# Pipe inspection crawler robot for large sewers

**Who and why**
- Sewer contractors survey mains with a tethered, wheeled camera robot.
- In large pipes a small crawler's camera sits near the bottom, so cracks in the crown are missed.
- They want one machine for large mains whose core also serves small pipes.

**Use**
- Round pipes from 500 mm; in a 500 mm pipe the lens stays within 20 mm of the centreline.
- With its large-pipe running gear off, the rest fits a 200 mm pipe. The change is made on site with hand tools. Small wheels are a later accessory.
- Passes a 600 mm manhole opening. At most 15 kg.
- Clears a 100 mm deposit between the wheels.
- At least 0.25 m/s, dragging 50 N of tether on wet concrete (friction 0.6).

**Camera**
- Endless rotation about the pipe's axis, a full turn within 5 s; at least 100 degrees of swing each way.
- At least 200 lm of its own light.

**Loads and environment**
- 1,500 N recovery pull on the tether; 200 N at each of two lowering points; 150 N from a hand on the camera.
- IP68 at 10 m of water, -10 to 50 °C, grit and sewage.

**Must work with**
- Our tether: 48 V, 115 W, one CAN pair, one video pair; six-pin bulkhead connector, thread M14 x 1.
- The 512 Hz locators that crews use on the street.

**Business**
- 120 a year.
- Factory cost up to €8,000; tooling up to €10,000 in all.
- We are a small equipment maker with machining, assembly and a test tank. Suppliers nearby do castings, mouldings, sheet metal, gears, rubber, printing, coating and circuit boards.

---

## Where the lens has to be

In a 500 mm pipe the tyres rest on the curved wall. With a track of 304 mm and a tread section of 28.6 mm radius, the pipe's centre lies √(221.4² − 152²) + 28.6 = 190 mm above the tyres' lowest line, whatever the wheel diameter. The lens belongs there. Yet the core must fit a 200 mm pipe, so it has to be slim, with removable height.

| Layout | Result |
|---|---|
| Large wheels straight on the body's axles | Axles 136 mm apart allow tyres of 136 mm at most; lens at 72 mm, 118 mm too low |
| Motor in each wheel | Four sealed motors and outside cables; the stripped core has no drive |
| Arms straight down | Wheelbase stays 136 mm, so 200 mm tyres collide |
| Geared arms at 45 degrees | Wheelbase 293 mm, lens at 182 mm: chosen |

The arms are 111 mm between shafts. The tyres' farthest point is 294 mm from the middle, so the crawler passes a 600 mm opening level.

## Grip, pull and rearing

The pieces add up to some 13.6 kg, but I work with a cautious 12 kg, or 118 N, centred between the axles. On flat wet concrete grip is 0.6 × 118 = 71 N. In a 500 mm pipe the wheels wedge at 43 degrees, which raises it to 97 N.

The body's tow lug is 221 mm up. In that pipe a pull there rears the crawler at about 81 N, before the tyres slip. The tether therefore hooks to an eye at the cradle's rear, 142 mm up, where rearing takes 128 N. The lug serves the bare body.

## One motor a side, inside 70 mm

Steering is by skidding, so each side needs one drive. The geared motor is 90 mm long and the body only 57 mm wide inside. The two motors therefore lie lengthwise, 22.5 mm apart, and a bought 14:28 bevel pair turns each rear axle. Three 36-tooth idlers link it to the front axle.

- Speed: 12,000 / 103 / 2 / 2 = 29 rpm, or 0.30 m/s on 200 mm tyres.
- Torque: 2 N m × 4 × 0.76 = 6.1 N m a side, 10.3 N m peak. Slipping needs 97 / 2 × 0.1 = 4.9 N m, or 5.5 N m at 13.6 kg, so the tyres let go first, also in a skid turn.
- If one wheel takes everything, a body gear sees 6.8 N m / 14 mm = 486 N. On a 5 mm face of module 1 that is some 280 MPa at the root, hence case-hardened steel.

The motors lie in troughs on heat pads. A lined bush carries each pinion's hub and spares the planetary head the tooth force.

## Arms that are gearboxes

A belt would need a tensioner inside a sealed case, and its pretension would load the bearings. Gears need only accurate bores. Module 1.5 with 24, 38 and 48 teeth halves the speed and keeps the direction. At peak the wheel gear's teeth carry 10.3 N m / 36 mm = 286 N.

Each input shaft slides over a 10 mm hexagon on the body's axle and a knob draws it home. It floats 0.4 mm each way in the arm, so only the axle places it. One set of cases fits all four corners, because the inner case has mounting threads on both flanks.

## A cradle for the weight

The axles should carry torque, not wheels, so the arms bolt to a cradle under the body. Each arm has two M4 screws, almost above its wheel. The lower one passes through a separate end block, which lets the cradle come from 20 mm plate. Dowels and four screws hold the body; padded saddles steady it.

## A head that gives way

A gearmotor and 17:34 gears drive each camera axis at 95 degrees/s; tilt has two idlers between them. Even the whole 0.5 kg camera held 10 mm off its axis needs only 0.05 N m; pan gives 0.18 and tilt 0.16, which leaves the rest for seal drag. A slip ring allows endless pan.

A 150 N hand far out on the fork would twist the gears, so a tolerance ring in each last gear slips at 0.3 N m. Angle sensors sit beyond these clutches and keep the true angle. The spindle bends at its front bearing: 150 N × 72 mm on a 10 mm section with a 4 mm bore gives 113 MPa.

## Water, gas and the street locator

Body and camera share dry gas at 1 bar, which balances 10 m of water and keeps dew off the lens. Each axle has one lip seal facing the gas and one the water. The arms hold grease.

Aluminium would smother the 512 Hz coil's field, so the coil lies half above the metal, under an acetal window.

## Wires and boards

No cable runs outside except the tether. It enters the tail and feeds a power board with fuse and brake chopper, then the drive board. One lead goes to each motor, one to the camera socket and one to the coil. Camera leads pass through the hollow spindle and one hollow trunnion. Only 3.5 mm is free above the head board, so its sockets open sideways.

## Pieces and processes

The tooling budget rules out casting and moulding dies. Castings would still need every bearing seat machined, so at 120 a year I cut from bar and plate.

| Pieces | Material | Process and what it asks |
|---|---|---|
| Housing, covers, cradle, arm cases, fork | Aluminium 6061-T6 | Milled; pocket corners rounded for the cutter |
| Caps, flanges, hubs, rims | Aluminium 6061-T6 | Turned, then drilled |
| Axles, arm shafts, idler pins in the arms, spindle | Stainless 420 | Turned, hardened at running faces |
| Drive gears | 16MnCr5 | Hobbed with free run-out, case-hardened |
| Hooks and pads | Stainless 304 | Laser-cut, flat |
| Tow block, collars, knobs, trunnions, idler pins in the body | Stainless 316 | Milled or turned |
| Camera gears and idlers; pinions | Brass; stainless 303 | Hobbed |
| Coil window | Acetal | Milled |
| Lamp covers | Polycarbonate | Machined, polished |
| Lamp gaskets; saddle pads | Silicone; EPDM | Cut from sheet |
| Circuit boards | FR-4 | Etched, soldered |

Motors, bevels, bearings, seals, slip ring, image module, connectors and tyres are bought.

## Assembly and the change on site

The inner axle bearings, idlers and front gears go in first, then the motors on their plate, rear gears, axles and flanges. Tail, boards and cover follow. The body goes into the cradle; each arm slides onto its hexagon and is bolted; wheels and camera come last.

To strip the core, the crew undoes four knobs, eight M4 arm screws and eight M5 screws. Gas must be let out before the camera comes off.

## Check against the brief

| Target | Verdict |
|---|---|
| Lens within 20 mm of centre | Met looking ahead: 8 mm low. Missed when the lens is swung to the side or down: up to 33 mm off, as the lens sits 25 mm ahead of its tilt axis. Is it enough for you that the 20 mm holds looking ahead? |
| Core in a 200 mm pipe | Met for size: it fits a 135 mm circle; small wheels to be tested |
| Hand-tool change | Met, though 16 screws are slow and need fresh thread lock |
| 600 mm manhole | Met on paper, about 6 mm a side when level, with the inflated tyres still to be measured; the hooks lie some 36 mm ahead of the middle, so on them it hangs nose-up and takes a little less room |
| 15 kg | Met by calculation: some 13.6 kg; grease, leads and board parts come on top and have 1.4 kg to spare, to be weighed |
| 100 mm deposit | Missed across the full gap: the arm cases hang to 50 mm. Only a ridge up to 158 mm wide passes between them, with 122 mm under the end blocks and 138 mm under the cradle. To lift the cases clear, the tyres would need 2 × (100 + 50) = 300 mm, and the crawler would no longer pass the manhole level. Is such a ridge enough for you? |
| 0.25 m/s with 50 N | Met: 0.30 m/s on the flat, 0.28 m/s on the tyres' shoulders in a 500 mm pipe; 71 N of grip |
| Pan, tilt | Met: 3.8 s a turn, 110 degrees each way |
| 200 lm | To be tested: four boards, 2.6 W, about 220 lm |
| 1,500 N recovery | Missed: the eye itself sees 23 MPa, but the arms' M4 screws, 21 mm apart, are too weak. If all four wheels are caught, each screw could see 1,500 / 4 × 139 / 21 = 2.5 kN, about where it yields; with a single wheel caught it is 10 kN, more than it bears. The 5 mm wall behind the eye is still to be proof-tested. On the bare body the lug's eye sees 1,500 / (5 × 5) = 60 MPa; the screws that hold lug and tail have yet to be worked out. Each arm's joint must bear one caught wheel: 1,500 N × 139 mm = 209 N m of twist and, as the tyre runs 73 mm outboard of the joint, 1,500 N × 73 mm = 110 N m that pries the arm off the cradle. That takes thicker screws set farther apart; their size has to be worked out, and ears, end blocks and cases may grow |
| 200 N per hook | Met by calculation: about 110 MPa at the narrowest section, where 304 yields at some 210 MPa; to be proof-tested |
| 150 N on the camera | Met at the spindle, 113 MPa, or 138 MPa with the hand on the lens, against some 600 MPa for tempered 420. Not shown at the clamp: its two M4 foot screws sit only 5 mm above its lower edge, so their pull must be calculated; the whole head to be tested |
| IP68, 10 m, -10 to 50 °C | To be tested. Against grit and sewage the mostly bare aluminium needs a coating, to be chosen before release |
| 48 V, 115 W, tether connector | Connector met: M14 × 1, with six pins for 48 V, CAN and video. Power just met at rated load: two 50 W motors and some 13 W of electronics make 113 W. At peak torque the crawler would draw 3.3 A, or 158 W, so the controller must cap the whole draw at 115 W, which isn't in the model yet. That will leave the drive motors 102 of the 145 W they would take, and slow the hardest turns by about a third; to be tested on the tether |
| 512 Hz locating | To be tested through soil |
| Cost and tooling | Not costed; no casting or moulding dies, identical arms and bought drives serve it. Pieces, assembly and fixtures are to be priced before release |

Trade-offs I accept:
- There is no mechanical brake or freewheel. With power off the tether must hold the crawler on a slope. On a slack tether it could roll into someone in the sewer, so the drive board needs a relay for each motor, still missing from the model, that shorts the windings when power or controller fails and lets the crawler only creep; towing then drags the tyres. The relays' coils are to be fed from the tether's side of the power board's diode, as the motors of a rolling crawler could otherwise hold them open. Before release the creep is to be tested on a steep slope, and the contacts with stops from full speed.
- The arms have no gas to show a worn seal, so their grease must be checked for water; how often is open.
- The ring magnets' field is weak and oval, so the angle readings need a correction table.

The model that follows doesn't yet have the stronger arm joints, the motor relays, the power cap or the aluminium's coating, and they hold up its release.

design.py (build123d, millimetres) builds the pieces and their assembly, and ends with product, the parts list, where each made piece names the folder of its shop programs. Its other words: bodies: what moves as one, the first standing still; joins: how the copies of a body hold; joints: a tree, each at 0 in the pose drawn; couples: gears, screws, belts and cables; rolls: how it runs on the floor; cables: drawn only; order: each copy with the way it comes from, and how far; show: about six seconds of the product at work; along: threaded on before the wire is fixed; yearly: how many are made in a year; spec: the ratings, loads, sizes and flows of such a product; drives: what moves each axis; tools: tool points with their payload. Part 1 of 4:

FILE: design.py
"""Pipe inspection crawler: a sealed camera crawler in a cradle, raised on four geared arms with pneumatic tyres."""

import functools
import math

from build123d import *


# ---------------------------------------------------------------- main sizes
# The camera looks toward -y. A "station" is a distance from the centre plane along an axle.
TYRE_D, TYRE_W, TYRE_AT = 200, 52, 152
AXLE_Y = 68
ARM_SLOPE = 45
ARM_MODULE, INPUT_TEETH, ARM_IDLER_TEETH, WHEEL_TEETH = 1.5, 24, 38, 48
ARM_IDLER_AT = ARM_MODULE * (INPUT_TEETH + ARM_IDLER_TEETH) / 2
ARM_LENGTH = ARM_IDLER_AT + ARM_MODULE * (ARM_IDLER_TEETH + WHEEL_TEETH) / 2
AXLE_Z = TYRE_D / 2 + ARM_LENGTH * math.sin(math.radians(ARM_SLOPE))
WHEEL_Y = AXLE_Y + ARM_LENGTH * math.cos(math.radians(ARM_SLOPE))

# ---------------------------------------------------------------- shop standards
PITCH = {1.6: 0.35, 2: 0.4, 2.5: 0.45, 3: 0.5, 4: 0.7, 5: 0.8, 6: 1, 8: 1.25}
CLEAR = {1.6: 2, 2: 2.4, 3: 3.4, 4: 4.5, 5: 5.5}
CAP_HEAD = {1.6: (3, 1.5), 2: (3.8, 1.5), 3: (5.5, 2.5), 4: (7, 3), 5: (8.5, 4), 8: (13, 6)}  # ISO 4762: head, key
BEARINGS = {"688": (8, 16, 5), "6801": (12, 21, 5), "6802": (15, 24, 5), "6804": (20, 32, 7), "6900": (10, 22, 6), "MR85": (5, 8, 2.5), "MR106": (6, 10, 2.5)}
# No bearing is pressed through its balls: one ring at most is tight, and the other slides into an H7 seat or onto a g6 journal
SEATS = {name: outside - (0.015 if outside > 12 else 0.008) for name, (_, outside, _) in BEARINGS.items()}  # N7
EDGE = 0.4  # lead-in of seats and edge break of turned pieces
SLIP, SLIDE, TIGHT, TURNED_TIGHT = 0.03, 0.01, 0.02, 0.03  # off a shaft's diameter, off a g6 journal, on a ground shaft, on a turned one
CORD, GROOVE_W, GROOVE_DEEP, RING_GROOVE_AT = 1.5, 2, 1.15, 2  # static seals
THIN_CORD, THIN_GROOVE = 1, (1.6, 0.78)
RING_LEAD, LEAD_ANGLE = 1.2, 30  # the cone that eases a rubber ring into its bore
LEAD_SLANT = math.tan(math.radians(LEAD_ANGLE))
LAND_RELIEF, GRIT_GAP = 0.1, 0.4  # a seal's land is thinner than the bearing that passes over it; a narrow gap full of grease keeps grit from the lip
THRUST_FACE = 0.4  # how far an idler's hub stands out

# ---------------------------------------------------------------- body (z from the axles)
BODY_HALF, BODY_FRONT, BODY_REAR = 35, -95, 116
BODY_BOTTOM, SEAM, BROW, KEEL = -23, 25, 34, 5
TUB_HALF, TUB_FRONT, TUB_REAR, TUB_FLOOR, TUB_R = 28.5, -87, 106, -19.5, 5.5
FRONT_CHAMFER, BROW_Y = 2.5, -88
BOARD_SEAT, BOARD_BOSS, SHELF_Y = 16.5, (7, 1), 95
PILLAR_HALF, PILLAR_LONG, PILLAR_BORE, WEB_TOP = 6, 20, 13, -6
PAD_HALF, PAD_TOP, PAD_FROM, PAD_TO = 17, -12, -47, 48
BED_D, BED_TO, HEAT_PAD, HEAT_PAD_ARC = 23.5, 28, (73, 1), (-145, -65)  # the motors lie in troughs, on soft pads that take their heat to the housing
RESISTOR, RESISTOR_TAB, RESISTOR_Y = (10, 15, 4.5), (6, 1.3), 82.5  # TO-220
CAMERA_Z, SPIGOT_D, BOSS_D, BOSS_LONG = 3.5, 38, 47, 6
INDEX_STUD, INDEX_HEAD, INDEX_Y = (2.5, 3), (4.6, 1.6), -98
SOCKET_THREAD, SOCKET_COLLAR, SOCKET_LUG, SOCKET_NUT, SOCKET_LONG = (9, 0.5), (12, 1.5), (2.1, 7.5), (11, 2), 10.5
GAS_WAY_D, GAS_WAY_X = 1.5, 12
WIRE_PORT_D, WIRE_PORT_Z, BUSH_WALL = 14, 8, 0.6
SHOULDER, SIDE_SLANT, LEDGE_X, RIDGE_X, ROOF_X, ROOF = 27.5, 30, 29, 26, 17, 47.5
SLANT = math.tan(math.radians(SIDE_SLANT))
LEDGE = SHOULDER + (BODY_HALF - LEDGE_X) / SLANT
EAVES = ROOF - (RIDGE_X - ROOF_X) * SLANT
NOSE_Y, COVER_REAR = -47, 140
LIP_PLAY, LIP_DEEP, LIP_GROOVE_Z, LIP_ROOT = 0.15, 4.5, 21.7, 1.2
COVER_ROOMS = [(23, -82, 100.5, 31.5), (23, -66, 100.5, 33.5), (23, -58, 78, 40.5), (16, -45, 78, 44.5)]  # half width, from, to, ceiling
COVER_SCREW_SEAT = 28.5
COVER_SCREWS = [(s * 31.75, -AXLE_Y + 55 * k) for s in (1, -1) for k in range(4)]
WINDOW_Y, WINDOW_LONG, WINDOW_SEAT = 95.5, 25, 41.3
WINDOW_SCREWS = [(s * 13, e * 8) for s in (1, -1) for e in (1, -1)]
SONDE_ROD, SONDE_COIL, SONDE_ROOM, SONDE_LAND = (5, 18), (9, 14), (10, 19, 3.2), 0.6
SONDE_LEAD_D, SONDE_LEAD_Y = 3, WINDOW_Y - 7.6
TAIL_TOP = 41.5
TAIL_HALF, TAIL_BOTTOM, TAIL_ROOM_D, TAIL_ROOM_Z, TAIL_ROOM_DEEP, TAIL_SEAL = 26, -20, 29, 4, 12, 32
TAIL_SCREWS = [(s * 21, z) for s in (1, -1) for z in (-14, 19)]
TETHER_THREAD, TETHER_Z, VALVE_Z = (14, 1), 11, -9
TOW_LONG, TOW_BOTTOM, TOW_LUG, TOW_EYE_D, TOW_CHAMFER = 12, 23.5, (5, 12, 9), 4, 1.5
TOW_FLANK = [(ROOF_X + 3, TOW_BOTTOM), (ROOF_X + 3, ROOF - 3 * SLANT), (ROOF_X, ROOF)]
TOW_SCREWS = [(s * 12, 32.5) for s in (1, -1)]
BELLY_SCREWS = [(s * 7.5, e * 38) for s in (1, -1) for e in (1, -1)]
BELLY_DOWELS = [(0, e * 33, BODY_BOTTOM) for e in (1, -1)]
CLAMP_HALF, CLAMP_FRONT, CLAMP_HIGH, CLAMP_GAP, CLAMP_BACK_TOP = 29, -116, 46, 1, 10
CLAMP_BACK = BODY_FRONT - BOSS_LONG
CLAMP_SCREWS = [(s * 23.3, -108.5) for s in (1, -1)]
CLAMP_FOOT_SCREWS = [(s * 24, -18) for s in (1, -1)]  # from the camera's axis
CLAMP_KEY_Y, CLAMP_KEY_SLOT, CLAMP_LIP = -105.5, (6, 4.2, 1), (2.5, 1.5)
CLAMP_LEAD, NECK_KEY, NECK_KEY_AT, NECK_KEY_OUT = 1.7, (3, 12), (22.5, -55), 7.5  # the key finds its hole before seal or plug meet
HOOK_T, HOOK_PAD = 4, (19, 12)
HOOK_AT, HOOK_SCREW_PITCH = (-33, 11), 10
HOOK_SCREWS = [(HOOK_AT[0] + e * HOOK_SCREW_PITCH / 2, HOOK_AT[1]) for e in (1, -1)]
HOOK_OUTLINE = [(9.5, -6, 2), (9.5, 6, 2), (-10.5, 6, 4), (-10.5, 29.5, 3), (4, 28, 2), (5, 23.5, 1), (17, 23.5, 1.5), (18, 28, 2),
                (6, 34, 20), (-19, 37, 5), (-19, 10, 4), (-12, 3, 6), (-9.5, -6, 2)]

# ---------------------------------------------------------------- drive train in the body
BODY_MODULE, AXLE_TEETH, BODY_IDLER_TEETH = 1, 28, 36
IDLER_YS = [k * BODY_MODULE * BODY_IDLER_TEETH for k in (1, 0, -1)]
SPUR_AT, SPUR_W, GEAR_BORE, GEAR_HUB_D, GEAR_HUB_AT = 23, 5, 12, 20, 17
IDLER_PIN_D, IDLER_PIN_BORE, IDLER_RING, IDLER_RING_AT = 16, 11, 14, 31
BEVEL_MODULE, BEVEL_PINION_TEETH, BEVEL_WHEEL_TEETH, BEVEL_FACE = 1.25, 14, 28, 6.5
MOTOR_X, MOTOR_D, MOTOR_LONG, MOTOR_FACE, MOTOR_PILOT, MOTOR_SHAFT, MOTOR_FLAT, MOTOR_CIRCLE = 11.25, 22, 90, 35, 14, (6, 16), (2.5, 11), 18
MOTOR_RPM, MOTOR_RATIO, MOTOR_NM, MOTOR_PEAK_NM = 12000, 103, 2, 3.4  # torques at the planetary head's shaft
PLATE_T, PLATE_HALF, PLATE_SCREW_SEAT, MOTOR_SCREW_CLEAR = 12, 22.4, 6.5, 2.2
PLATE_Y = MOTOR_FACE + PLATE_T / 2
PLATE_DOWELS = [(s * 14, PLATE_Y) for s in (1, -1)]
PINION_AT = MOTOR_FACE + MOTOR_SHAFT[1] - MOTOR_FLAT[1]
PINION_BUSH = (12, MOTOR_PILOT, 6)  # carries the pinion's hub, and spares the planetary head the tooth force
AXLE_START, AXLE_D, AXLE_HEX, AXLE_END = 1, 12, 10, 66
AXLE_KEY, AXLE_KEY_AT, AXLE_CLIP = (4, 10), 22.3, (10, 20, 1.2)
AXLE_SHIM = (GEAR_BORE, 18, 1)  # brings the clip out of the bevel wheel's hollow, so that it slides in past the teeth
AXLE_SHIM_AT = GEAR_HUB_AT - AXLE_SHIM[2]
AXLE_LAND, AXLE_NECK = AXLE_D - LAND_RELIEF, (9.9, 0.6)
AXLE_CONE = (AXLE_LAND - AXLE_NECK[0]) / 2 / LEAD_SLANT  # leads the seals' lips onto their land, and then seats the collar
FLANGE_SPIGOT, FLANGE_START, FLANGE_CIRCLE, AXLE_SEAL, AXLE_SEAL_AT = 28, 29, 39, (12, 19, 3), (36, 39.5)
FLANGE_D, FLANGE_END = 50, 44
COLLAR_D, COLLAR_AT, COLLAR_W, COLLAR_NOTCH = 37, 46, 12, (5, 2.5)

# ---------------------------------------------------------------- boards
BOARD_T, BOARD_HALF, BOARD_HOLE = 1.6, 22, 3.2
DRIVE_BOARD_Y, TONGUE_HALF, TONGUE_END = (-46, 47), 6, -73
DRIVE_BOARD_SCREWS = [(0, -AXLE_Y), (16, 42.5), (-16, 42.5)]
POWER_BOARD_Y, POWER_NOTCH, POWER_WAIST = (50, 104.5), (6, 93), (17, AXLE_Y - 9, AXLE_Y + 9)
POWER_BOARD_SCREWS = [(0, AXLE_Y), (17, 100), (-17, 100)]
LAMP_BOARD, LAMP_PAD_AT, LAMP_PAD_RELIEF = (14, 6, 1), 5.2, 3.5
DRIVE_PLUGS = {"left motor": (11, -42.5), "right motor": (-11, -42.5), "camera": (0, -55), "power": (0, 41), "sonde": (-17.5, 33)}
POWER_PLUGS = {"tether": (0, 82), "drive": (0, 56), "resistor": (16, 89)}
# The camera's two boards have their origins on the axes whose angles they read
SMALL_BOARD_T, SMALL_BOARD_HOLE, SENSOR_AT, MAGNET = 0.8, 2.1, 7.4, (6, 9, 2)
PAN_BOARD, PAN_PADS_AT = (-4, 4, 4.8, 14, 1.6), 12.4
HEAD_BOARD, HEAD_BOARD_SCREWS = (-32, -4.8, -8, 8, 1.6), [(-9, s * 5.3) for s in (1, -1)]
# Side-entry sockets, JST SUR, whose plugs lie flat under the cheek cover: each one's place, and whether it opens forward (1) or back (-1)
HEAD_PLUGS = {"slip ring": (-29.7, 0, -1), "tilt motor": (-21.5, -4, -1), "gear cheek lamp": (-21.5, 4, -1), "pod": (-16.5, 2.8, 1), "wire cheek lamp": (-16.5, -5.2, 1)}
HEAD_MOUTH_AT, HEAD_MOUTH_HIGH = 1.3, 1  # from a socket's middle, and above the board

# ---------------------------------------------------------------- cradle (z from the axles)
CRADLE_HALF, CRADLE_END, CRADLE_TOP, CRADLE_T = 79, 120, -20, 20
CRADLE_BOTTOM = CRADLE_TOP - CRADLE_T
SEAT_HALF = BODY_HALF - KEEL + CRADLE_TOP - BODY_BOTTOM + 0.5
EAR_X, EAR_END, EAR_CHAMFER, EAR_R = 66, 151, 10, 7
WINDOW_HALF, WINDOW_FROM, WINDOW_TO, WINDOW_R = 64, 47, 89, 6.5
RELIEF_DEEP, NECK_RELIEF = 8.5, (15, 114)
CRADLE_POCKETS = [(0, e * 104, 120, 22) for e in (1, -1)] + [(s * 33, 0, 38, 82) for s in (1, -1)] + [(s * 66, -20, 18, 42) for s in (1, -1)] + [(0, 0, 18, 56)]
CRADLE_POCKET_DEEP = 14
ANCHOR_HALF, ANCHOR_T, ANCHOR_EYE_D = 8, 8, 8  # on the tall wheels the tether pulls here, so low that a snag makes them slip and not rear
ANCHOR_Y = EAR_END - ANCHOR_HALF
BLOCK_FROM, BLOCK_HIGH, BLOCK_SCREW_Y = 113, 16, 121
BRACE_SCREWS = [(144, -31.5), (131, -48)]
SADDLE_OUT, SADDLE_IN, SADDLE_TOP, SADDLE_LONG, ARCH_X, ARCH_TOP, ARCH_R = 68, 26.5, 45.5, 43, 52, 33.8, 16
SADDLE_SCREW_X, SADDLE_SCREW_YS, SADDLE_SCREW_SEAT = 59.5, (7.5, 35.5), 20
SADDLE_PAD, SADDLE_PAD_GAP = (4, 28, 1), 0.8

# ---------------------------------------------------------------- arms (x along the arm from the body axle)
CASE_AT, CASE_SPLIT, CASE_END = CRADLE_HALF, 93, 102
TOP_R, FLANK_R, END_R = 29, 26, 49.5
LUG_W, LUG_OUT, GREASE_AT, GREASE_THREAD = 15, 37, 88.5, 6.8
ROOM_FROM, ROOM_TO, ROOM_PLAY, ROOM_NECK_R, CORD_OFFSET = 87.5, 95.5, 0.5, 8, 2.1
ARM_GEAR_AT, ARM_GEAR_W, ARM_BUSH, ARM_PIN = 88, 7, (8, 12, 6), (8, 18)
ARM_PIN_AT, CASE_RELIEF_D, CASE_WEB, CASE_POCKETS = 81.9, 20, 3, {"idler": (8.5, 19.5), "wheel": (15.5, 30)}
SPOKES, SPOKE_W, SPOKE_R, IDLER_WINDOWS, WHEEL_WINDOWS = 5, 4, 3.2, (10.5, 22.5), (15, 30)
CASE_SCREW_R = 45
CASE_SCREWS = [(u, s * v) for u, v in ((17.5, 26.2), (65, 34)) for s in (1, -1)] + [
    (ARM_LENGTH + CASE_SCREW_R * math.cos(math.radians(a)), CASE_SCREW_R * math.sin(math.radians(a))) for a in (-65, 0, 65)]
CASE_DOWELS = [(92, s * 40.5) for s in (1, -1)]
SHAFT_D, SHAFT_COLLAR_D, ARM_SEAL = 20, 23.5, (20, 28, 4)
CAP_D, CAP_BOSS_D, CAP_SPIGOT, CAP_SPIGOT_LONG, CAP_CIRCLE, CAP_SCREWS = 56, 39, 38, 6, 47.5, 6
CAPS = {"inner": (8, 0, 5), "outer": (8, 7, 0), "wheel": (6, 6.5, 0)}  # flange, boss, how far the bearing reaches into the case
CAP_PLAY = {"inner": 0.4, "outer": 0.4, "wheel": 0.2}  # behind each bearing: the input shaft floats, and the axle places it
INPUT_BORE, WHEEL_SHAFT_BORE = 15, (8, 40)
INPUT_END, KNOB_D, KNOB_NECK_D, KNOB_NECK, KNOB_LONG, STUD_LONG = 121, 25, 21, 5.5, 11, 70
WHEEL_SHAFT_START, WHEEL_SEAT_D, WHEEL_GEAR_HUB, WHEEL_SHAFT_END = 82.5, 17, (28, 100), 154.5
GEAR_KEY, GEAR_KEY_AT, HUB_KEY, HUB_KEY_AT = (5, 10), 94, (5, 20), 130
HUB_D, HUB_AT = 46, 117.5
HUB_SPIGOT, HUB_END, HUB_CIRCLE, HUB_WASHER = 25, 155.5, 36, (8.4, 23, 4)
RIM_BOLT_POCKET = (7.5, 24)  # the hub covers the heads of the rim's own bolts, so that they can't be undone on the crawler
RIM_D, RIM_BEAD_D, RIM_HALF, RIM_LIP, RIM_WEB, RIM_MOUTH_D = 108, 94, 19, 2.5, 4, 91
VALVE_R, VALVE_D, VALVE_SLOT, VALVE_SLOT_DEEP = 33.5, 7, 10, RIM_WEB + 0.5
TREAD_PITCHES, TREAD_DEEP, TREAD_ROWS, TYRE_WALL = 40, 2.6, (0, 23, 48), 4
TREAD_STUD, VENT_SPEW = [(5.6, -2.4), (5.6, 2.4), (1.2, 6.8), (-1.2, 6.8), (-5.6, 2.4), (-5.6, -2.4), (-1.2, -6.8), (1.2, -6.8)], (0.8, 4)

# ---------------------------------------------------------------- camera (stations are distances ahead of the body's middle)
HEAD_D, HEAD_ROLL = 52, -6
NECK_AT, COLLAR_FROM, COLLAR_TO, CONE_TO, NOSE_D, FORK_AT = 95.5, 116.2, 127, 139, 27, 148
NECK_END, FORK_RECESS_D = 158.5, 29  # the nose reaches into the fork, to set the bearings apart
NOTCH_ANGLES, NOTCH_W, NOTCH_FLOOR, NOTCH_FROM, NOTCH_SCREW = (42, 138), 9, 22, 119.5, 124.5
CORE_D, CORE_AT, CORE_END, CORE_FLOOR, ROLL_MOTOR_FACE, PAN_BOARD_AT = 33, 96, 131, 123, 121.5, 124.8
CORE_ROOMS, CORE_SLOT, CORE_SLOT_END, CORE_DIMPLE, NECK_GROOVE_AT = {"gear": 16, "pinion": 10.2, "magnet": 10}, 4.4, (9, -5), (3.1, 1), 1.8
ROLL_BEARINGS, ROLL_SEAL, SPACER_BORE = (CORE_END, 147), (12, 19, 4), 19
FINE_MODULE, FINE_PINION_TEETH, FINE_IDLER_TEETH, FINE_TEETH, FINE_W, FINE_EDGE = 0.4, 17, 30, 34, 3, 0.2
PINION_STEP = FINE_MODULE * (FINE_PINION_TEETH + FINE_TEETH) / 2
SMALL_MOTOR, SMALL_GEARBOX, SMALL_BOSS, SMALL_SCREW_PITCH, SMALL_SHAFT, SMALL_FLAT = (12, 10, 24), 9, (4, 0.7), 9, (3, 9), (1, 6.5)  # size N20
SMALL_RPM, SMALL_RATIO, SMALL_NM = 12000, 380, 0.1
SMALL_WALL, PINION_HUB_AT, PINION_SEAT_END, PINION_TEETH_AT = 1.3, 3, 5.5, 5.7  # from the motor's face; a bearing on the pinion's hub takes the tooth force
CLUTCH, CLUTCH_NM = (8, 9, FINE_W), 0.3  # a tolerance ring in each axis's last gear slips before teeth or gearhead are harmed
ROLL_GEAR_AT, SPINDLE_AT, SPINDLE_BORE, SPINDLE_CLIP = ROLL_MOTOR_FACE + PINION_TEETH_AT, 123.5, 4, (6, 12, 0.7)
PAN_MAGNET_AT = ROLL_GEAR_AT - 0.1 - MAGNET[2]
SPINDLE_FLANGE, SPINDLE_FLANGE_AT, SPINDLE_ROOT, SPINDLE_SEAL = (28.5, 3), 159, 0.5, 12
SPINDLE_END = SPINDLE_FLANGE_AT + SPINDLE_FLANGE[1]
SPINDLE_SCREWS = [(10.4 * math.cos(math.radians(a)), 10.4 * math.sin(math.radians(a))) for a in (65, 115, 245, 295)]
SLIP_RING, SLIP_RING_AT, ROTOR_END, ROTOR_SLOT, PLUG, PLUG_KEY = (8, 13), 110, 128, (1.7, 1.3), (8, 6, 6, 5), (1, 3.5)
FORK_END, FORK_GAP, FORK_ROOT, FORK_SLOPE_FROM, FORK_SLOPE, FORK_ROOT_R = 222, 13, 183.5, 165, 26, 4
FORK_CORNER_R = 3  # the ball mill's radius
PIVOT = 207
TILT_IDLERS = [PIVOT - FINE_MODULE * (FINE_TEETH + k * FINE_IDLER_TEETH) / 2 for k in (3, 1)]
TILT_MOTOR_AT, TILT_PIN, TILT_IDLER_BORE = TILT_IDLERS[0] - FINE_MODULE * (FINE_IDLER_TEETH + FINE_PINION_TEETH) / 2, (2.5, 6), 2.55
TILT_IDLER_HUB = (5, 0.9)  # runs under the cheek's cover, which keeps the idler in mesh
CHEEK_X, CHEEK_FROM, CHEEK_TO = 16, 153, 219
CHEEK_SCREWS = [(s * 14, f) for s in (1, -1) for f in (158, 214)]
LAND_X, LAND_HALF, LAND_FROM, MOTOR_ROOM_D = 18.3, 7.2, 158.5, 16
FORK_WIRE_D, CROSSING, CROSSING_Y = 8, 166.6, 3  # where the leads come in, and where they pass behind the tilt motor
CHEEK_ROOM = (157.5, 215.3, 8.8, 22.6)
TILT_GEAR_X, TRUNNION_D, TRUNNION_END_D, TRUNNION_BORE, TILT_MAGNET_X = 18.5, 6, 5, 3, 18.9
TILT_MOTOR_X = TILT_GEAR_X - PINION_TEETH_AT
LAMP_COVER_HIGH, LAMP_COVER_R, LAMP_X, LAMP_SCREW_SEAT, LAMP_NOTCH_W = 9, 8, 18.5, 3.6, 3.5
LAMP_ROOM, LAMP_ROOM_R, GASKET_W, GASKET_T, GASKET_ROOM = (7, 14.6, 3.2), 1.1, 1.2, 0.5, 0.4
LAMP_LEAD, LAMP_WAY, LAMP_WAY_D, LAMP_SLOT = 0.7, (14.8, 8), 1.2, (1.4, 1.9)  # a cheek lamp's lead passes under the cord, within the fork
LAMP_SLOT_AT, LAMP_SLEEVE = (PIVOT - 3, PIVOT + 6), (0.8, 1.1, 9)
LAMP_SCREWS = [(17.3, s * 15) for s in (1, -1)]
POD_R, POD_BALL_R, POD_HALF, POD_FACE = 21.5, 22, 12.6, 4  # the pod's z runs forward from the tilt axis
POD_ROOM_D, POD_ROOM_FLOOR, POD_LAMP_Y, POD_LAMP_WAY = 12, -4, 14, (3.5, 5.7)
POD_SCREWS = [(s * 10, e * 14.5) for s in (1, -1) for e in (1, -1)]
LIGHT_CONE, LIGHT_CONE_Y = (16, 82), 9.5  # hollows that run parallel to the cover's slope, so that the light passes and isn't mirrored back
LENS_D, LENS_FROM, LENS_END, LENS_OPENING, SNOUT = 25, 22, 31, 16, (21, 0.5)
GLASS, GLASS_AT, GLASS_SEAL, SNOUT_RING_AT = (20, 1.5), 25.5, 16.5, 20.3
MODULE, MODULE_AT, MODULE_PEG = (14, 17), 8, (2.5, 1.5, 5.6)

X, Y, Z = Vector(1, 0, 0), Vector(0, 1, 0), Vector(0, 0, 1)
ON_FLOOR, HANGING = (Align.CENTER, Align.CENTER, Align.MIN), (Align.CENTER, Align.CENTER, Align.MAX)


# ================================================================ sketches and features
def polar(r, angle):
    return r * math.cos(math.radians(angle)), r * math.sin(math.radians(angle))


def circle_of(d, count, start=0, z=0, x=0):
    return [(x + u, v, z) for u, v in (polar(d / 2, start + 360 * k / count) for k in range(count))]


def outline(points, plane=Plane.XY):
    """A closed sketch; a third number rounds that corner, or chamfers it if it is negative."""
    if sum(a[0] * b[1] - b[0] * a[1] for a, b in zip(points, points[1:] + points[:1])) < 0:
        points = points[::-1]
    with BuildSketch(plane) as sketch:
        Polygon(*[p[:2] for p in points], align=None)
        for u, v, size in (p for p in points if len(p) > 2 and p[2]):
            corner = sketch.vertices().sort_by_distance((u, v, 0))[0]
            fillet(corner, size) if size > 0 else chamfer(corner, -size)
    return sketch.sketch


def mirrored(half):
    """A whole outline from its right half, listed upward."""
    return half + [(-p[0], *p[1:]) for p in half[::-1]]


def window(u0, u1, v0, v1, r=0, plane=Plane.XY):
    return outline([(u0, v0, r), (u1, v0, r), (u1, v1, r), (u0, v1, r)], plane)


def slot(a, b, wide, plane):
    with BuildSketch(plane) as sketch:
        SlotCenterPoint((Vector(a) + Vector(b)) / 2, b, wide)
    return sketch.sketch


def half_section(outside, inside=(), start=0, edge=EDGE, root=0):
    """For a turned piece: steps (diameter, where it ends) outside and inside, all from start, with its edges broken; root rounds its inside corners."""
    def run(steps):
        ends = [start] + [z for _, z in steps]
        return [(d / 2, z - start) for (d, _), a, b in zip(steps, ends, ends[1:]) for z in (a, b)]
    points = run(outside) + run(inside or [(0, outside[-1][1])])[::-1]
    corners = []
    for a, b, c in zip(points[-1:] + points, points, points[1:] + points[:1]):
        convex = (b[0] - a[0]) * (c[1] - b[1]) > (b[1] - a[1]) * (c[0] - b[0])
        shorter = min(math.dist(a, b), math.dist(b, c))
        corners.append((*b, -min(edge, round(0.35 * shorter, 1)) if convex and b[0] and shorter > 0.3 else root * (not convex)))
    return outline(corners, Plane.XZ)


def across(y):
    """The plane square to the body at y: x to the side, z up, facing forward."""
    return Plane.XZ.offset(-y)


def holes(points, way, d, depth):
    with Locations(*[Plane(p, z_dir=way) for p in points]):
        Cylinder(d / 2, depth, align=ON_FLOOR, mode=Mode.SUBTRACT)


def tapped(points, way, d, grip):
    """Blind threads for screws that go in by grip: 1.5 pitches of spare thread, and as much of drilled hole beyond."""
    spare = round(1.5 * PITCH[d] + 0.06, 1)
    holes(points, way, d, grip + spare)
    holes(points, way, d - PITCH[d], grip + 2 * spare)


def counterbored(points, way, d, depth, seat, wide=0.5):
    holes(points, way, CLEAR[d], depth)
    holes(points, way, round(2 * (CAP_HEAD[d][0] + wide)) / 2, seat)


def countersunk(points, way, d, depth):
    """For ISO 10642."""
    holes(points, way, CLEAR[d], depth)
    with Locations(*[Plane(p, z_dir=way) for p in points]):
        Cone(1.12 * d, CLEAR[d] / 2, 1.12 * d - CLEAR[d] / 2, align=ON_FLOOR, mode=Mode.SUBTRACT)


def seats(points, way, d, depth):
    """Bores with a lead-in."""
    holes(points, way, d, depth)
    with Locations(*[Plane(p, z_dir=way) for p in points]):
        Cone(d / 2 + EDGE, d / 2, EDGE, align=ON_FLOOR, mode=Mode.SUBTRACT)


def ring_lead(point, way, d, long=RING_LEAD):
    with Locations(Plane(point, z_dir=way)):
        Cone(d / 2 + long * LEAD_SLANT, d / 2, long, align=ON_FLOOR, mode=Mode.SUBTRACT)


def board_bosses(points):
    """They keep a board's tracks off the metal."""
    with Locations(*[(x, y, BOARD_SEAT) for x, y in points]):
        Cylinder(BOARD_BOSS[0] / 2, BOARD_BOSS[1], align=HANGING)


def dowel_seats(hole, other, d, depth):
    """In a face that looks down: a hole for one dowel, and for the other a slot that points at it."""
    holes([hole], Z, d, depth)
    with BuildSketch(Plane(other, x_dir=Vector(other) - Vector(hole), z_dir=Z)) as sketch:
        SlotCenterToCenter(0.6, d)
    extrude(sketch.sketch, depth - 0.3, mode=Mode.SUBTRACT)


def groove(root_d, z, width=GROOVE_W):
    """Round the outside of a turned piece."""
    revolve(window(root_d / 2, root_d / 2 + 3, z, z + width, plane=Plane.XZ), Axis.Z, mode=Mode.SUBTRACT)


def face_groove(plane, ring, cord=CORD, size=(GROOVE_W, GROOVE_DEEP)):
    """For an O-ring of that bore, in the face that plane lies on."""
    with BuildSketch(plane) as sketch:
        Circle((ring + cord + size[0]) / 2)
        Circle((ring + cord - size[0]) / 2, mode=Mode.SUBTRACT)
    extrude(sketch.sketch, -size[1], mode=Mode.SUBTRACT)


def key_depths(width):
    """DIN 6885: depth in the shaft and in the hub."""
    return {4: (2.5, 1.8), 5: (3, 2.3)}[width]


def key_seat(d, key, z):
    with BuildSketch(Plane.YZ.offset(d / 2 - key_depths(key[0])[0])) as seat:
        with Locations((0, z)):
            SlotOverall(key[1], key[0], rotation=90)
    extrude(seat.sketch, d / 2, mode=Mode.SUBTRACT)


def keyway(d, width, long):
    extrude(window(0, d / 2 + key_depths(width)[1], -width / 2, width / 2), long, mode=Mode.SUBTRACT)


def hexagon(flats, z=0):
    with BuildSketch(Plane.XY.offset(z)) as sketch:
        RegularPolygon(flats / 2, 6, major_radius=False)
    return sketch.sketch


def backlash(module):
    return max(0.06, round(0.07 * module + 0.01, 2))


def flank(module, teeth):
    """Radius and half the tooth's angle along a 20 degree involute, from root to tip."""
    pitch, involute = module * teeth / 2, lambda a: math.tan(a) - a
    base, root = pitch * math.cos(math.radians(20)), pitch - 1.25 * module
    start = max(base, root)
    radii = [start + (pitch + module - start) * (k / 4) ** 1.4 for k in range(5)]
    at_base = (math.pi * module - backlash(module)) / (4 * pitch) + involute(math.radians(20))
    return root, [(r, math.degrees(at_base - involute(math.acos(base / r)))) for r in radii]


@functools.cache
def toothed_ring(module, teeth):
    """The gaps between the teeth, joined by a ring beyond the tips; a tooth points along +x."""
    root, side = flank(module, teeth)
    step, tip, beyond = 360 / teeth, side[-1], side[-1][0] + 0.3 * module
    with BuildLine() as rim:
        for a in (k * step for k in range(teeth)):
            rise = [polar(r, a - half) for r, half in side] + [polar(beyond, a - tip[1])]
            fall = [polar(beyond, a + tip[1])] + [polar(r, a + half) for r, half in side[::-1]]
            Spline(rise[:-1])
            Polyline(rise[-2], rise[-1], fall[0], fall[1])
            Spline(fall[1:])
            foot, next_foot = polar(root, a + side[0][1]), polar(root, a + step - side[0][1])
            ThreePointArc(foot, polar(root, a + step / 2), next_foot)
            if side[0][0] > root:
                Line(fall[-1], foot)
                Line(next_foot, polar(side[0][0], a + step - side[0][1]))
    return Face(Wire.make_circle(beyond + module), [Wire(rim.edges())])


def hobbed(module, teeth, z, width):
    extrude(Pos(0, 0, z) * toothed_ring(module, teeth), width, dir=Z, mode=Mode.SUBTRACT)


def spoke_window(inner, outer):
    """One of the windows between a gear's spokes; it lies about +x."""
    with BuildSketch() as sketch:
        Circle(outer)
        Circle(inner, mode=Mode.SUBTRACT)
        apex = SPOKE_W / 2 / math.sin(math.pi / SPOKES)
        Polygon((apex, 0), *[(apex + u, v) for u, v in (polar(2 * outer, s * 180 / SPOKES) for s in (-1, 1))], align=None, mode=Mode.INTERSECT)
        fillet(sketch.vertices(), SPOKE_R)
    return sketch.sketch


def spokes(inner, outer, long):
    with BuildSketch() as windows:
        with PolarLocations(0, SPOKES):
            add(spoke_window(inner, outer))
    extrude(windows.sketch, long, mode=Mode.SUBTRACT)


def tip_d(module, teeth):
    return module * (teeth + 2)


# ================================================================ body
def slanted(z):
    """Where the slanted flank of cover and brow stands at that height."""
    return BODY_HALF - (z - SHOULDER) * SLANT


def tub(inset=0, z=0):
    return window(inset - TUB_HALF, TUB_HALF - inset, TUB_FRONT + inset, TUB_REAR - inset, TUB_R - inset, Plane.XY.offset(z))


def make_housing():
    flank_line = [(BODY_HALF, BODY_BOTTOM, -KEEL), (BODY_HALF, SHOULDER), (slanted(BROW), BROW)]
    with BuildPart() as housing:
        extrude(outline(mirrored(flank_line), across(BODY_REAR)), BODY_REAR - BODY_FRONT)
        chamfer(housing.faces().sort_by(Axis.Y)[0].edges(), FRONT_CHAMFER)
        extrude(window(-BODY_HALF, BODY_HALF, BROW_Y, BODY_REAR, plane=Plane.XY.offset(SEAM)), BROW, mode=Mode.SUBTRACT)
        with Locations(across(BODY_FRONT) * Pos(0, CAMERA_Z)):
            Cylinder((BOSS_D - SLIP) / 2, BOSS_LONG, align=ON_FLOOR)
        # The tub, with a shelf at the back and a web to each pillar
        extrude(tub(z=BOARD_SEAT), SEAM, mode=Mode.SUBTRACT)
        loft([tub(0, SEAM - RING_LEAD), tub(-RING_LEAD * LEAD_SLANT, SEAM)], ruled=True, mode=Mode.SUBTRACT)
        channel = [(TUB_HALF, TUB_FRONT, TUB_R), (TUB_HALF, SHELF_Y, TUB_R), (WIRE_PORT_D / 2, SHELF_Y, 2), (WIRE_PORT_D / 2, TUB_REAR, TUB_R)]
        extrude(outline(mirrored(channel), Plane.XY.offset(WEB_TOP)), SEAM, mode=Mode.SUBTRACT)
        webs = [(PILLAR_HALF, -AXLE_Y), (PILLAR_HALF, TUB_FRONT, TUB_R), (TUB_HALF, TUB_FRONT, TUB_R), (TUB_HALF, SHELF_Y, TUB_R), (PILLAR_HALF, SHELF_Y, TUB_R), (PILLAR_HALF, AXLE_Y)]
        floor = Plane.XY.offset(TUB_FLOOR)
        extrude(outline(mirrored(webs), floor), WEB_TOP - TUB_FLOOR, mode=Mode.SUBTRACT)
        for e in (1, -1):
            extrude(window(-PILLAR_HALF, PILLAR_HALF, e * AXLE_Y - PILLAR_LONG / 2, e * AXLE_Y + PILLAR_LONG / 2, plane=floor), BOARD_SEAT - BOARD_BOSS[1] - TUB_FLOOR)
        board_bosses([DRIVE_BOARD_SCREWS[0], POWER_BOARD_SCREWS[0]])
        pad = [(PAD_HALF, PAD_FROM, 2), (PAD_HALF, PAD_TO, 2), (PILLAR_HALF, PAD_TO, TUB_R), (PILLAR_HALF, AXLE_Y)]
        extrude(outline(mirrored(pad), floor), PAD_TOP - TUB_FLOOR)
        extrude(window(-PAD_HALF, PAD_HALF, PAD_FROM, BED_TO, 2, floor), WEB_TOP - TUB_FLOOR)
        for s in (1, -1):
            holes([(s * MOTOR_X, PAD_FROM, 0)], Y, BED_D, BED_TO - PAD_FROM)
            seats([(s * BODY_HALF, e * AXLE_Y, 0) for e in (1, -1)], -s * X, FLANGE_SPIGOT, BODY_HALF - SPUR_AT)
            seats([(s * PILLAR_HALF, e * AXLE_Y, 0) for e in (1, -1)], -s * X, SEATS["688"], PILLAR_HALF - AXLE_START)
            holes([(s * BODY_HALF, y, 0) for y in IDLER_YS], -s * X, IDLER_PIN_D, BODY_HALF - TUB_HALF)
            for y in IDLER_YS:
                ring_lead((s * BODY_HALF, y, 0), -s * X, IDLER_PIN_D)
            tapped([(s * BODY_HALF, u, v) for e in (1, -1) for u, v, _ in circle_of(FLANGE_CIRCLE, 4, 45, x=e * AXLE_Y)], -s * X, 3, 4)
            tapped([(s * BODY_HALF, y, z) for y, z in HOOK_SCREWS], -s * X, 3, 4)
        holes([(AXLE_START, e * AXLE_Y, 0) for e in (1, -1)], -X, PILLAR_BORE, 2 * AXLE_START)
        holes([(0, CLAMP_BACK, CAMERA_Z)], Y, SPIGOT_D, BOSS_LONG)
        ring_lead((0, CLAMP_BACK, CAMERA_Z), Y, SPIGOT_D)
        holes([(0, INDEX_Y, CAMERA_Z + BOSS_D / 2)], -Z, INDEX_STUD[0], INDEX_STUD[1] + 0.2)
        holes([(0, BODY_FRONT, CAMERA_Z)], Y, SOCKET_THREAD[0] + 0.1, TUB_FRONT - BODY_FRONT)
        holes([(0, BODY_FRONT, CAMERA_Z)], Y, SOCKET_COLLAR[0] + 0.5, SOCKET_COLLAR[1])
        extrude(slot((0, CAMERA_Z), (0, CAMERA_Z - SOCKET_LUG[1]), SOCKET_LUG[0] + 0.1, across(BODY_FRONT)), -SOCKET_COLLAR[1], mode=Mode.SUBTRACT)
        holes([(GAS_WAY_X, BODY_FRONT, CAMERA_Z)], Y, GAS_WAY_D, TUB_FRONT - BODY_FRONT)
        tapped([(x, BODY_FRONT, CAMERA_Z + z) for x, z in CLAMP_FOOT_SCREWS], Y, 4, 4.4)
        holes([(0, BODY_REAR, WIRE_PORT_Z)], -Y, WIRE_PORT_D, BODY_REAR - SHELF_Y)
        tapped([(x, BODY_REAR, z) for x, z in TAIL_SCREWS], -Y, 4, 6.5)
        tapped([(x, y, SEAM) for x, y in COVER_SCREWS], -Z, 3, 6.5)
        tapped([(x, y, BOARD_SEAT) for x, y in DRIVE_BOARD_SCREWS[:1] + POWER_BOARD_SCREWS], -Z, 3, 4.4)
        tapped([(0, PLATE_Y, PAD_TOP)], -Z, 5, 6.5)
        holes([(x, y, PAD_TOP) for x, y in PLATE_DOWELS], -Z, 3, 5.3)
        tapped([(0, RESISTOR_Y, WEB_TOP)], -Z, 3, 4.7)
        tapped([(x, y, BODY_BOTTOM) for x, y in BELLY_SCREWS], Z, 5, 6.5)
        dowel_seats(*BELLY_DOWELS, 4, 5)
    return housing.part


def sonde_room(wider=0):
    wide, long, r = SONDE_ROOM
    return window(-wide / 2 - wider, wide / 2 + wider, -long / 2 - wider, long / 2 + wider, r + wider)


def make_top_cover():
    front = BROW_Y + LIP_PLAY
    flank_line = [(BODY_HALF, SEAM), (BODY_HALF, SHOULDER), (LEDGE_X, LEDGE), (RIDGE_X, LEDGE), (RIDGE_X, EAVES), (ROOF_X, ROOF)]
    with BuildPart() as cover:
        extrude(outline(mirrored(flank_line), across(BODY_REAR)), BODY_REAR - front)
        extrude(outline(mirrored([(RIDGE_X, TAIL_TOP), *flank_line[4:]]), across(COVER_REAR)), COVER_REAR - BODY_REAR)
        extrude(outline([(front, BROW), (NOSE_Y, ROOF), (front, ROOF)], Plane.YZ), BODY_HALF, both=True, mode=Mode.SUBTRACT)
        # Sealing lip and the room for the boards
        extrude(tub(LIP_PLAY, SEAM), -LIP_DEEP)
        extrude(tub(0, LIP_GROOVE_Z), GROOVE_W, mode=Mode.SUBTRACT)
        extrude(tub(LIP_ROOT, LIP_GROOVE_Z), GROOVE_W)
        for half, y0, y1, ceiling in COVER_ROOMS:
            extrude(window(-half, half, y0, y1, TUB_R, Plane.XY.offset(ceiling)), -ceiling, mode=Mode.SUBTRACT)
        with BuildSketch(Plane.XY.offset(COVER_SCREW_SEAT)):
            with Locations(*[(x + math.copysign(3, x), y) for x, y in COVER_SCREWS]):
                SlotCenterToCenter(6, 6.4)
        extrude(amount=ROOF, mode=Mode.SUBTRACT)
        holes([(x, y, COVER_SCREW_SEAT) for x, y in COVER_SCREWS], -Z, CLEAR[3], COVER_SCREW_SEAT - SEAM)
        seat = Plane((0, WINDOW_Y, WINDOW_SEAT))
        extrude(window(-BODY_HALF, BODY_HALF, -WINDOW_LONG / 2, WINDOW_LONG / 2, plane=seat), ROOF, mode=Mode.SUBTRACT)
        tapped([(x, WINDOW_Y + y, WINDOW_SEAT) for x, y in WINDOW_SCREWS], -Z, 3, 3.8)
        extrude(seat * sonde_room(), -SONDE_COIL[0] / 2, mode=Mode.SUBTRACT)
        extrude(seat * (sonde_room(SONDE_LAND + THIN_GROOVE[0]) - sonde_room(SONDE_LAND)), -THIN_GROOVE[1], mode=Mode.SUBTRACT)
        holes([(0, SONDE_LEAD_Y, WINDOW_SEAT)], -Z, SONDE_LEAD_D, WINDOW_SEAT - COVER_ROOMS[1][3])
    return cover.part


def make_sonde_window():
    high = ROOF - WINDOW_SEAT
    with BuildPart() as plate:
        extrude(outline(mirrored([(RIDGE_X, 0), (RIDGE_X, EAVES - WINDOW_SEAT), (ROOF_X, high)]), Plane.XZ), WINDOW_LONG / 2 - 0.1, both=True)
        countersunk([(x, y, high) for x, y in WINDOW_SCREWS], -Z, 3, high)
        extrude(sonde_room(), SONDE_COIL[0] / 2 + 0.2, mode=Mode.SUBTRACT)
    return plate.part


def make_connector_housing():
    """Its z runs rearward from the housing."""
    long = COVER_REAR - BODY_REAR
    with BuildPart() as tail:
        extrude(outline(mirrored([(TAIL_HALF, TAIL_BOTTOM, -2), (TAIL_HALF, TAIL_TOP - 0.2)])), long)
        holes([(0, TAIL_ROOM_Z, 0)], Z, TAIL_ROOM_D, TAIL_ROOM_DEEP)
        face_groove(Plane((0, TAIL_ROOM_Z, 0), z_dir=-Z), TAIL_SEAL)
        holes([(0, TETHER_Z, long)], -Z, TETHER_THREAD[0], long)
        tapped([(0, VALVE_Z, long)], -Z, 5, 8)
        holes([(0, VALVE_Z, long)], -Z, GAS_WAY_D, long)
        counterbored([(x, y, long) for x, y in TAIL_SCREWS], -Z, 4, long, 5.5)
        tapped([(x, y, long) for x, y in TOW_SCREWS], -Z, 4, 8.5)
    return tail.part


def make_tow_block():
    wide, out, high = TOW_LUG
    with BuildPart() as block:
        extrude(outline(mirrored(TOW_FLANK)), TOW_LONG)
        chamfer([edge for edge in block.edges().group_by(Axis.Z)[-1] if abs(edge.center().X) > ROOF_X], TOW_CHAMFER)
        eye = (ROOF - high / 2, TOW_LONG + out - high / 2)
        extrude(outline([(ROOF - high, TOW_LONG), (ROOF, TOW_LONG), (ROOF, TOW_LONG + out, -2), (ROOF - high, TOW_LONG + out, -2)], Plane.YZ), wide / 2, both=True)
        holes([(wide / 2, *eye)], -X, TOW_EYE_D, wide)
        counterbored([(x, y, TOW_LONG) for x, y in TOW_SCREWS], -Z, 4, TOW_LONG, 4.5)
    return block.part


def make_clamp_base():
    """Its origin lies on the camera's axis."""
    with BuildPart() as base:
        extrude(window(-CLAMP_HALF, CLAMP_HALF, -CLAMP_HIGH / 2, -CLAMP_GAP / 2, plane=across(BODY_FRONT)), BODY_FRONT - CLAMP_FRONT)
        extrude(window(-CLAMP_HALF, CLAMP_HALF, -CLAMP_GAP / 2, CLAMP_BACK_TOP, plane=across(BODY_FRONT)), BOSS_LONG)
        extrude(window(-CLAMP_HALF, CLAMP_HALF, -CLAMP_GAP / 2 - CLAMP_LIP[1], 0, plane=across(CLAMP_FRONT)), -CLAMP_LIP[0] - 0.3, mode=Mode.SUBTRACT)
        holes([(0, BODY_FRONT, 0)], -Y, SPIGOT_D, BODY_FRONT - CLAMP_FRONT)
        ring_lead((0, CLAMP_FRONT, 0), Y, SPIGOT_D, CLAMP_LEAD)
        seats([(0, BODY_FRONT, 0)], -Y, BOSS_D, BOSS_LONG + 0.3)  # centres it on the housing's boss
        key_x, key_z = polar(*NECK_KEY_AT)
        holes([(key_x, CLAMP_FRONT, key_z)], Y, NECK_KEY[0] + 0.1, NECK_KEY_OUT + 0.5)
        counterbored([(x, CLAMP_FRONT, z) for x, z in CLAMP_FOOT_SCREWS], Y, 4, BODY_FRONT - CLAMP_FRONT, 5.4)
        tapped([(x, y, -CLAMP_GAP / 2) for x, y in CLAMP_SCREWS], -Z, 5, 7.5)
    return base.part


def make_clamp_cap():
    long, top = CLAMP_BACK - 0.3 - CLAMP_FRONT, CLAMP_HIGH / 2
    with BuildPart() as cap:
        extrude(window(-CLAMP_HALF, CLAMP_HALF, CLAMP_GAP / 2, top, plane=across(CLAMP_FRONT)), -long)
        extrude(window(-CLAMP_HALF, CLAMP_HALF, CLAMP_GAP / 2 - CLAMP_LIP[1], top, plane=across(CLAMP_FRONT)), -CLAMP_LIP[0])
        extrude(slot((0, -top), (0, 0), SPIGOT_D, across(CLAMP_FRONT)), -long, mode=Mode.SUBTRACT)
        ring_lead((0, CLAMP_FRONT, 0), Y, SPIGOT_D, CLAMP_LEAD)
        counterbored([(x, y, top) for x, y in CLAMP_SCREWS], -Z, 5, top, 6, 1)
        holes([(0, CLAMP_KEY_Y, top)], -Z, 4, top)
    return cap.part


def hook_plate(sketch):
    with BuildPart() as plate:
        extrude(sketch, HOOK_T)
        holes([(e * HOOK_SCREW_PITCH / 2, 0, 0) for e in (1, -1)], Z, CLEAR[3], HOOK_T)
    return plate.part


@functools.cache
def make_hook():
    return hook_plate(outline(HOOK_OUTLINE))


@functools.cache
def make_hook_pad():
    return hook_plate(window(-HOOK_PAD[0] / 2, HOOK_PAD[0] / 2, -HOOK_PAD[1] / 2, HOOK_PAD[1] / 2, 2))


def motor_screws(s, y):
    return [(s * (MOTOR_X + u), y, v) for u, v, _ in circle_of(MOTOR_CIRCLE, 3)]


def make_motor_plate():
    """Carries both drive motors, the bushes of their pinions and the drive board"""
    with BuildPart() as plate:
        extrude(window(-PLATE_HALF, PLATE_HALF, PAD_TOP, BOARD_SEAT - BOARD_BOSS[1], plane=Plane.XZ), PLATE_T / 2, both=True)
        board_bosses([(x, y - PLATE_Y) for x, y in DRIVE_BOARD_SCREWS[1:]])
        for s in (1, -1):
            for e in (1, -1):
                seats([(s * MOTOR_X, -e * PLATE_T / 2, 0)], e * Y, MOTOR_PILOT, PLATE_T)
            holes(motor_screws(s, -PLATE_T / 2), Y, MOTOR_SCREW_CLEAR, PLATE_T)
        counterbored([(0, 0, BOARD_SEAT)], -Z, 5, BOARD_SEAT - PAD_TOP, BOARD_SEAT - PLATE_SCREW_SEAT)
        tapped([(x, y - PLATE_Y, BOARD_SEAT) for x, y in DRIVE_BOARD_SCREWS[1:]], -Z, 3, 4.4)
        dowel_seats(*[(x, 0, PAD_TOP) for x, _ in PLATE_DOWELS], 3, 4)
    return plate.part


def axle_waist():
    """(radius, z) from the hexagon down into the neck and up the cone"""
    (d, long), foot, rise = AXLE_NECK, COLLAR_AT + AXLE_CONE - AXLE_START, 1.5
    return [(d / 2 + rise, foot + long + rise / LEAD_SLANT), (d / 2, foot + long), (d / 2, foot), (d / 2 + rise, foot - rise / LEAD_SLANT)]


@functools.cache
def make_axle():
    """Of tempered bar, hardened where bearing and seals run."""
    journal, flats_from = BEARINGS["688"][0], COLLAR_AT + AXLE_CONE + AXLE_NECK[1] / 2
    with BuildPart() as axle:
        revolve(half_section([(journal - SLIDE, PILLAR_HALF + 0.1), (journal + 2, PILLAR_HALF + 2), (GEAR_BORE - TIGHT, SPUR_AT + SPUR_W), (14.5, BODY_HALF - BEARINGS["6801"][2]),
                              (AXLE_D, BODY_HALF), (AXLE_LAND, AXLE_END)], start=AXLE_START), Axis.Z)
        revolve(outline(axle_waist(), Plane.XZ), Axis.Z, mode=Mode.SUBTRACT)
        groove(AXLE_CLIP[0], AXLE_SHIM_AT - AXLE_CLIP[2] - 0.1 - AXLE_START, AXLE_CLIP[2] + 0.05)  # for the clip DIN 6799 10
        key_seat(GEAR_BORE, (AXLE_KEY[0], sum(AXLE_KEY)), AXLE_KEY_AT - AXLE_START)  # its round ends lie beyond the key's square ones
        with BuildSketch(Plane.XY.offset(flats_from - AXLE_START)):
            Circle(AXLE_D)
            add(hexagon(AXLE_HEX - 0.06), mode=Mode.SUBTRACT)
        extrude(amount=AXLE_END - flats_from, mode=Mode.SUBTRACT)
        tapped([(0, 0, AXLE_END - AXLE_START)], -Z, 5, 9)
    return axle.part

@functools.cache
def make_axle_flange():
    with BuildPart() as flange:
        revolve(half_section([(FLANGE_SPIGOT - SLIP, BODY_HALF), (FLANGE_D, FLANGE_END)],
                             [(BEARINGS["6801"][1], BODY_HALF + 0.1), (AXLE_SEAL[1], AXLE_SEAL_AT[1] + AXLE_SEAL[2]), (AXLE_D + GRIT_GAP, FLANGE_END)], FLANGE_START), Axis.Z)
        top = FLANGE_END - FLANGE_START
        revolve(outline([(FLANGE_D / 2 - 5, top + 1), (FLANGE_D / 2 - 5, top), (FLANGE_D / 2, top, 2), (FLANGE_D / 2, top - 5), (FLANGE_D, top - 5), (FLANGE_D, top + 1)], Plane.XZ), Axis.Z, mode=Mode.SUBTRACT)
        groove(FLANGE_SPIGOT - 2.4, RING_GROOVE_AT)
        counterbored(circle_of(FLANGE_CIRCLE, 4, 45, top), -Z, 3, FLANGE_END - BODY_HALF, 3)
    return flange.part


@functools.cache
def make_axle_collar():
    with BuildPart() as collar:
        revolve(outline([(0, 0), (COLLAR_D / 2, 0, -1), (COLLAR_D / 2, COLLAR_W, 2), (0, COLLAR_W)], Plane.XZ), Axis.Z)
        extrude(hexagon(AXLE_HEX), COLLAR_W, mode=Mode.SUBTRACT)
        ring_lead((0, 0, 0), Z, AXLE_NECK[0], AXLE_CONE)
        with BuildSketch():
            with PolarLocations(COLLAR_D / 2, 3):
                RectangleRounded(2 * COLLAR_NOTCH[1], COLLAR_NOTCH[0], 2.2)
        extrude(amount=COLLAR_W, mode=Mode.SUBTRACT)
    return collar.part


def axle_gear(start):
    end = SPUR_AT + SPUR_W
    with BuildPart() as gear:
        revolve(half_section([(GEAR_HUB_D, SPUR_AT)] * (start < SPUR_AT) + [(tip_d(BODY_MODULE, AXLE_TEETH), end)], [(GEAR_BORE, end)], start, root=0.6), Axis.Z)
        hobbed(BODY_MODULE, AXLE_TEETH, SPUR_AT - start, SPUR_W)
        keyway(GEAR_BORE, AXLE_KEY[0], end - start)
    return gear.part


@functools.cache
def make_front_axle_gear():
    return axle_gear(GEAR_HUB_AT)


@functools.cache
def make_rear_axle_gear():
    return axle_gear(SPUR_AT)


@functools.cache
def make_body_idler():
    with BuildPart() as gear:
        revolve(half_section([(tip_d(BODY_MODULE, BODY_IDLER_TEETH), SPUR_W)], [(SEATS["6802"], SPUR_W)]), Axis.Z)
        hobbed(BODY_MODULE, BODY_IDLER_TEETH, 0, SPUR_W)
    return gear.part


@functools.cache
def make_idler_pin():
    """Pressed in from outside until its sunk head seats"""
    long = BODY_HALF - SPUR_AT
    with BuildPart() as pin:
        revolve(half_section([(BEARINGS["6802"][0] - SLIP, SPUR_W), (IDLER_PIN_D + 2 * TIGHT, long)]), Axis.Z)
        with Locations((0, 0, long)):
            Cone(IDLER_PIN_D / 2, IDLER_PIN_D / 2 + RING_LEAD * LEAD_SLANT, RING_LEAD, align=HANGING)
        groove(IDLER_PIN_D - 2 * THIN_GROOVE[1], IDLER_RING_AT - THIN_GROOVE[0] / 2 - SPUR_AT, THIN_GROOVE[0])
        holes([(0, 0, 0)], Z, IDLER_PIN_BORE, SPUR_W)
    return pin.part


DRIVE_BOARD_OUTLINE = mirrored([(TONGUE_HALF, TONGUE_END, 2), (TONGUE_HALF, DRIVE_BOARD_Y[0], 2), (BOARD_HALF, DRIVE_BOARD_Y[0], 2), (BOARD_HALF, DRIVE_BOARD_Y[1], 2)])
POWER_BOARD_OUTLINE = mirrored([(x, y, 2) for x, y in (
    (BOARD_HALF, POWER_BOARD_Y[0]), (BOARD_HALF, POWER_WAIST[1]), POWER_WAIST[:2], POWER_WAIST[::2], (BOARD_HALF, POWER_WAIST[2]),  # the bevel wheels stand in the waist
    (BOARD_HALF, POWER_BOARD_Y[1]), (POWER_NOTCH[0], POWER_BOARD_Y[1]), POWER_NOTCH)])


def board(sketch, screws=(), thick=BOARD_T, hole=BOARD_HOLE):
    with BuildPart() as bare:
        extrude(sketch, thick)
        if screws:
            holes([(x, y, 0) for x, y in screws], Z, hole, thick)
    return bare.part


def make_drive_board():
    return board(outline(DRIVE_BOARD_OUTLINE), DRIVE_BOARD_SCREWS)


def make_power_board():
    return board(outline(POWER_BOARD_OUTLINE), POWER_BOARD_SCREWS)


def make_pan_board():
    return board(window(*PAN_BOARD), thick=SMALL_BOARD_T)


def make_head_board():
    return board(window(*HEAD_BOARD), HEAD_BOARD_SCREWS, SMALL_BOARD_T, SMALL_BOARD_HOLE)


@functools.cache
def make_lamp_board():
    with BuildPart() as bare:
        Box(*LAMP_BOARD, align=ON_FLOOR)
    return bare.part


# ================================================================ cradle
def make_cradle():
    ear = [(EAR_X, CRADLE_END, EAR_R), (EAR_X, EAR_END), (CRADLE_HALF, EAR_END)]
    anchor = [(ANCHOR_HALF, CRADLE_END, EAR_R), (ANCHOR_HALF, EAR_END, EAR_R)]
    top = Plane.XY.offset(CRADLE_TOP)
    with BuildPart() as cradle:
        extrude(outline(mirrored([(x, -y, *r) for x, y, *r in ear] + ear[::-1] + anchor), top), -CRADLE_T)
        extrude(window(-SEAT_HALF, SEAT_HALF, CRADLE_END, EAR_END, plane=top), ANCHOR_T - CRADLE_T, mode=Mode.SUBTRACT)
        holes([(0, ANCHOR_Y, CRADLE_BOTTOM)], Z, ANCHOR_EYE_D, ANCHOR_T)
        chamfer([edge for edge in cradle.edges().filter_by(Axis.X).group_by(Axis.Z)[-1] if abs(edge.center().Y) > EAR_END - 1], EAR_CHAMFER)
        for e in (1, -1):
            extrude(window(-WINDOW_HALF, WINDOW_HALF, e * WINDOW_FROM, e * WINDOW_TO, WINDOW_R, top), -CRADLE_T, mode=Mode.SUBTRACT)
            extrude(window(-CRADLE_HALF, CRADLE_HALF, e * WINDOW_FROM, e * WINDOW_TO, plane=top), -RELIEF_DEEP, mode=Mode.SUBTRACT)
            for s in (1, -1):
                holes([(s * (EAR_X + CRADLE_HALF) / 2, e * BLOCK_SCREW_Y, CRADLE_TOP)], -Z, CLEAR[5], CRADLE_T)
                holes([(s * CRADLE_HALF, e * BRACE_SCREWS[0][0], BRACE_SCREWS[0][1])], -s * X, CLEAR[4], CRADLE_HALF - EAR_X)
        extrude(window(-SEAT_HALF, SEAT_HALF, -WINDOW_FROM - 1, CRADLE_END, plane=top), BODY_BOTTOM - CRADLE_TOP, mode=Mode.SUBTRACT)
        extrude(window(-SEAT_HALF, SEAT_HALF, BODY_FRONT - 1, -WINDOW_FROM, 5.5, top), BODY_BOTTOM - CRADLE_TOP, mode=Mode.SUBTRACT)
        extrude(window(-NECK_RELIEF[0], NECK_RELIEF[0], -EAR_END, -NECK_RELIEF[1], 5.5, top), BODY_BOTTOM - CRADLE_TOP, mode=Mode.SUBTRACT)
        for x, y, wide, long in CRADLE_POCKETS:
            extrude(window(x - wide / 2, x + wide / 2, y - long / 2, y + long / 2, WINDOW_R, Plane.XY.offset(CRADLE_BOTTOM)), CRADLE_POCKET_DEEP, mode=Mode.SUBTRACT)
        counterbored([(x, y, CRADLE_BOTTOM) for x, y in BELLY_SCREWS], Z, 5, CRADLE_T, 7.5)
        holes(BELLY_DOWELS, -Z, 4, 6.5)
        tapped([(s * SADDLE_SCREW_X, y, CRADLE_TOP) for s in (1, -1) for y in SADDLE_SCREW_YS], -Z, 5, 10)
    return cradle.part
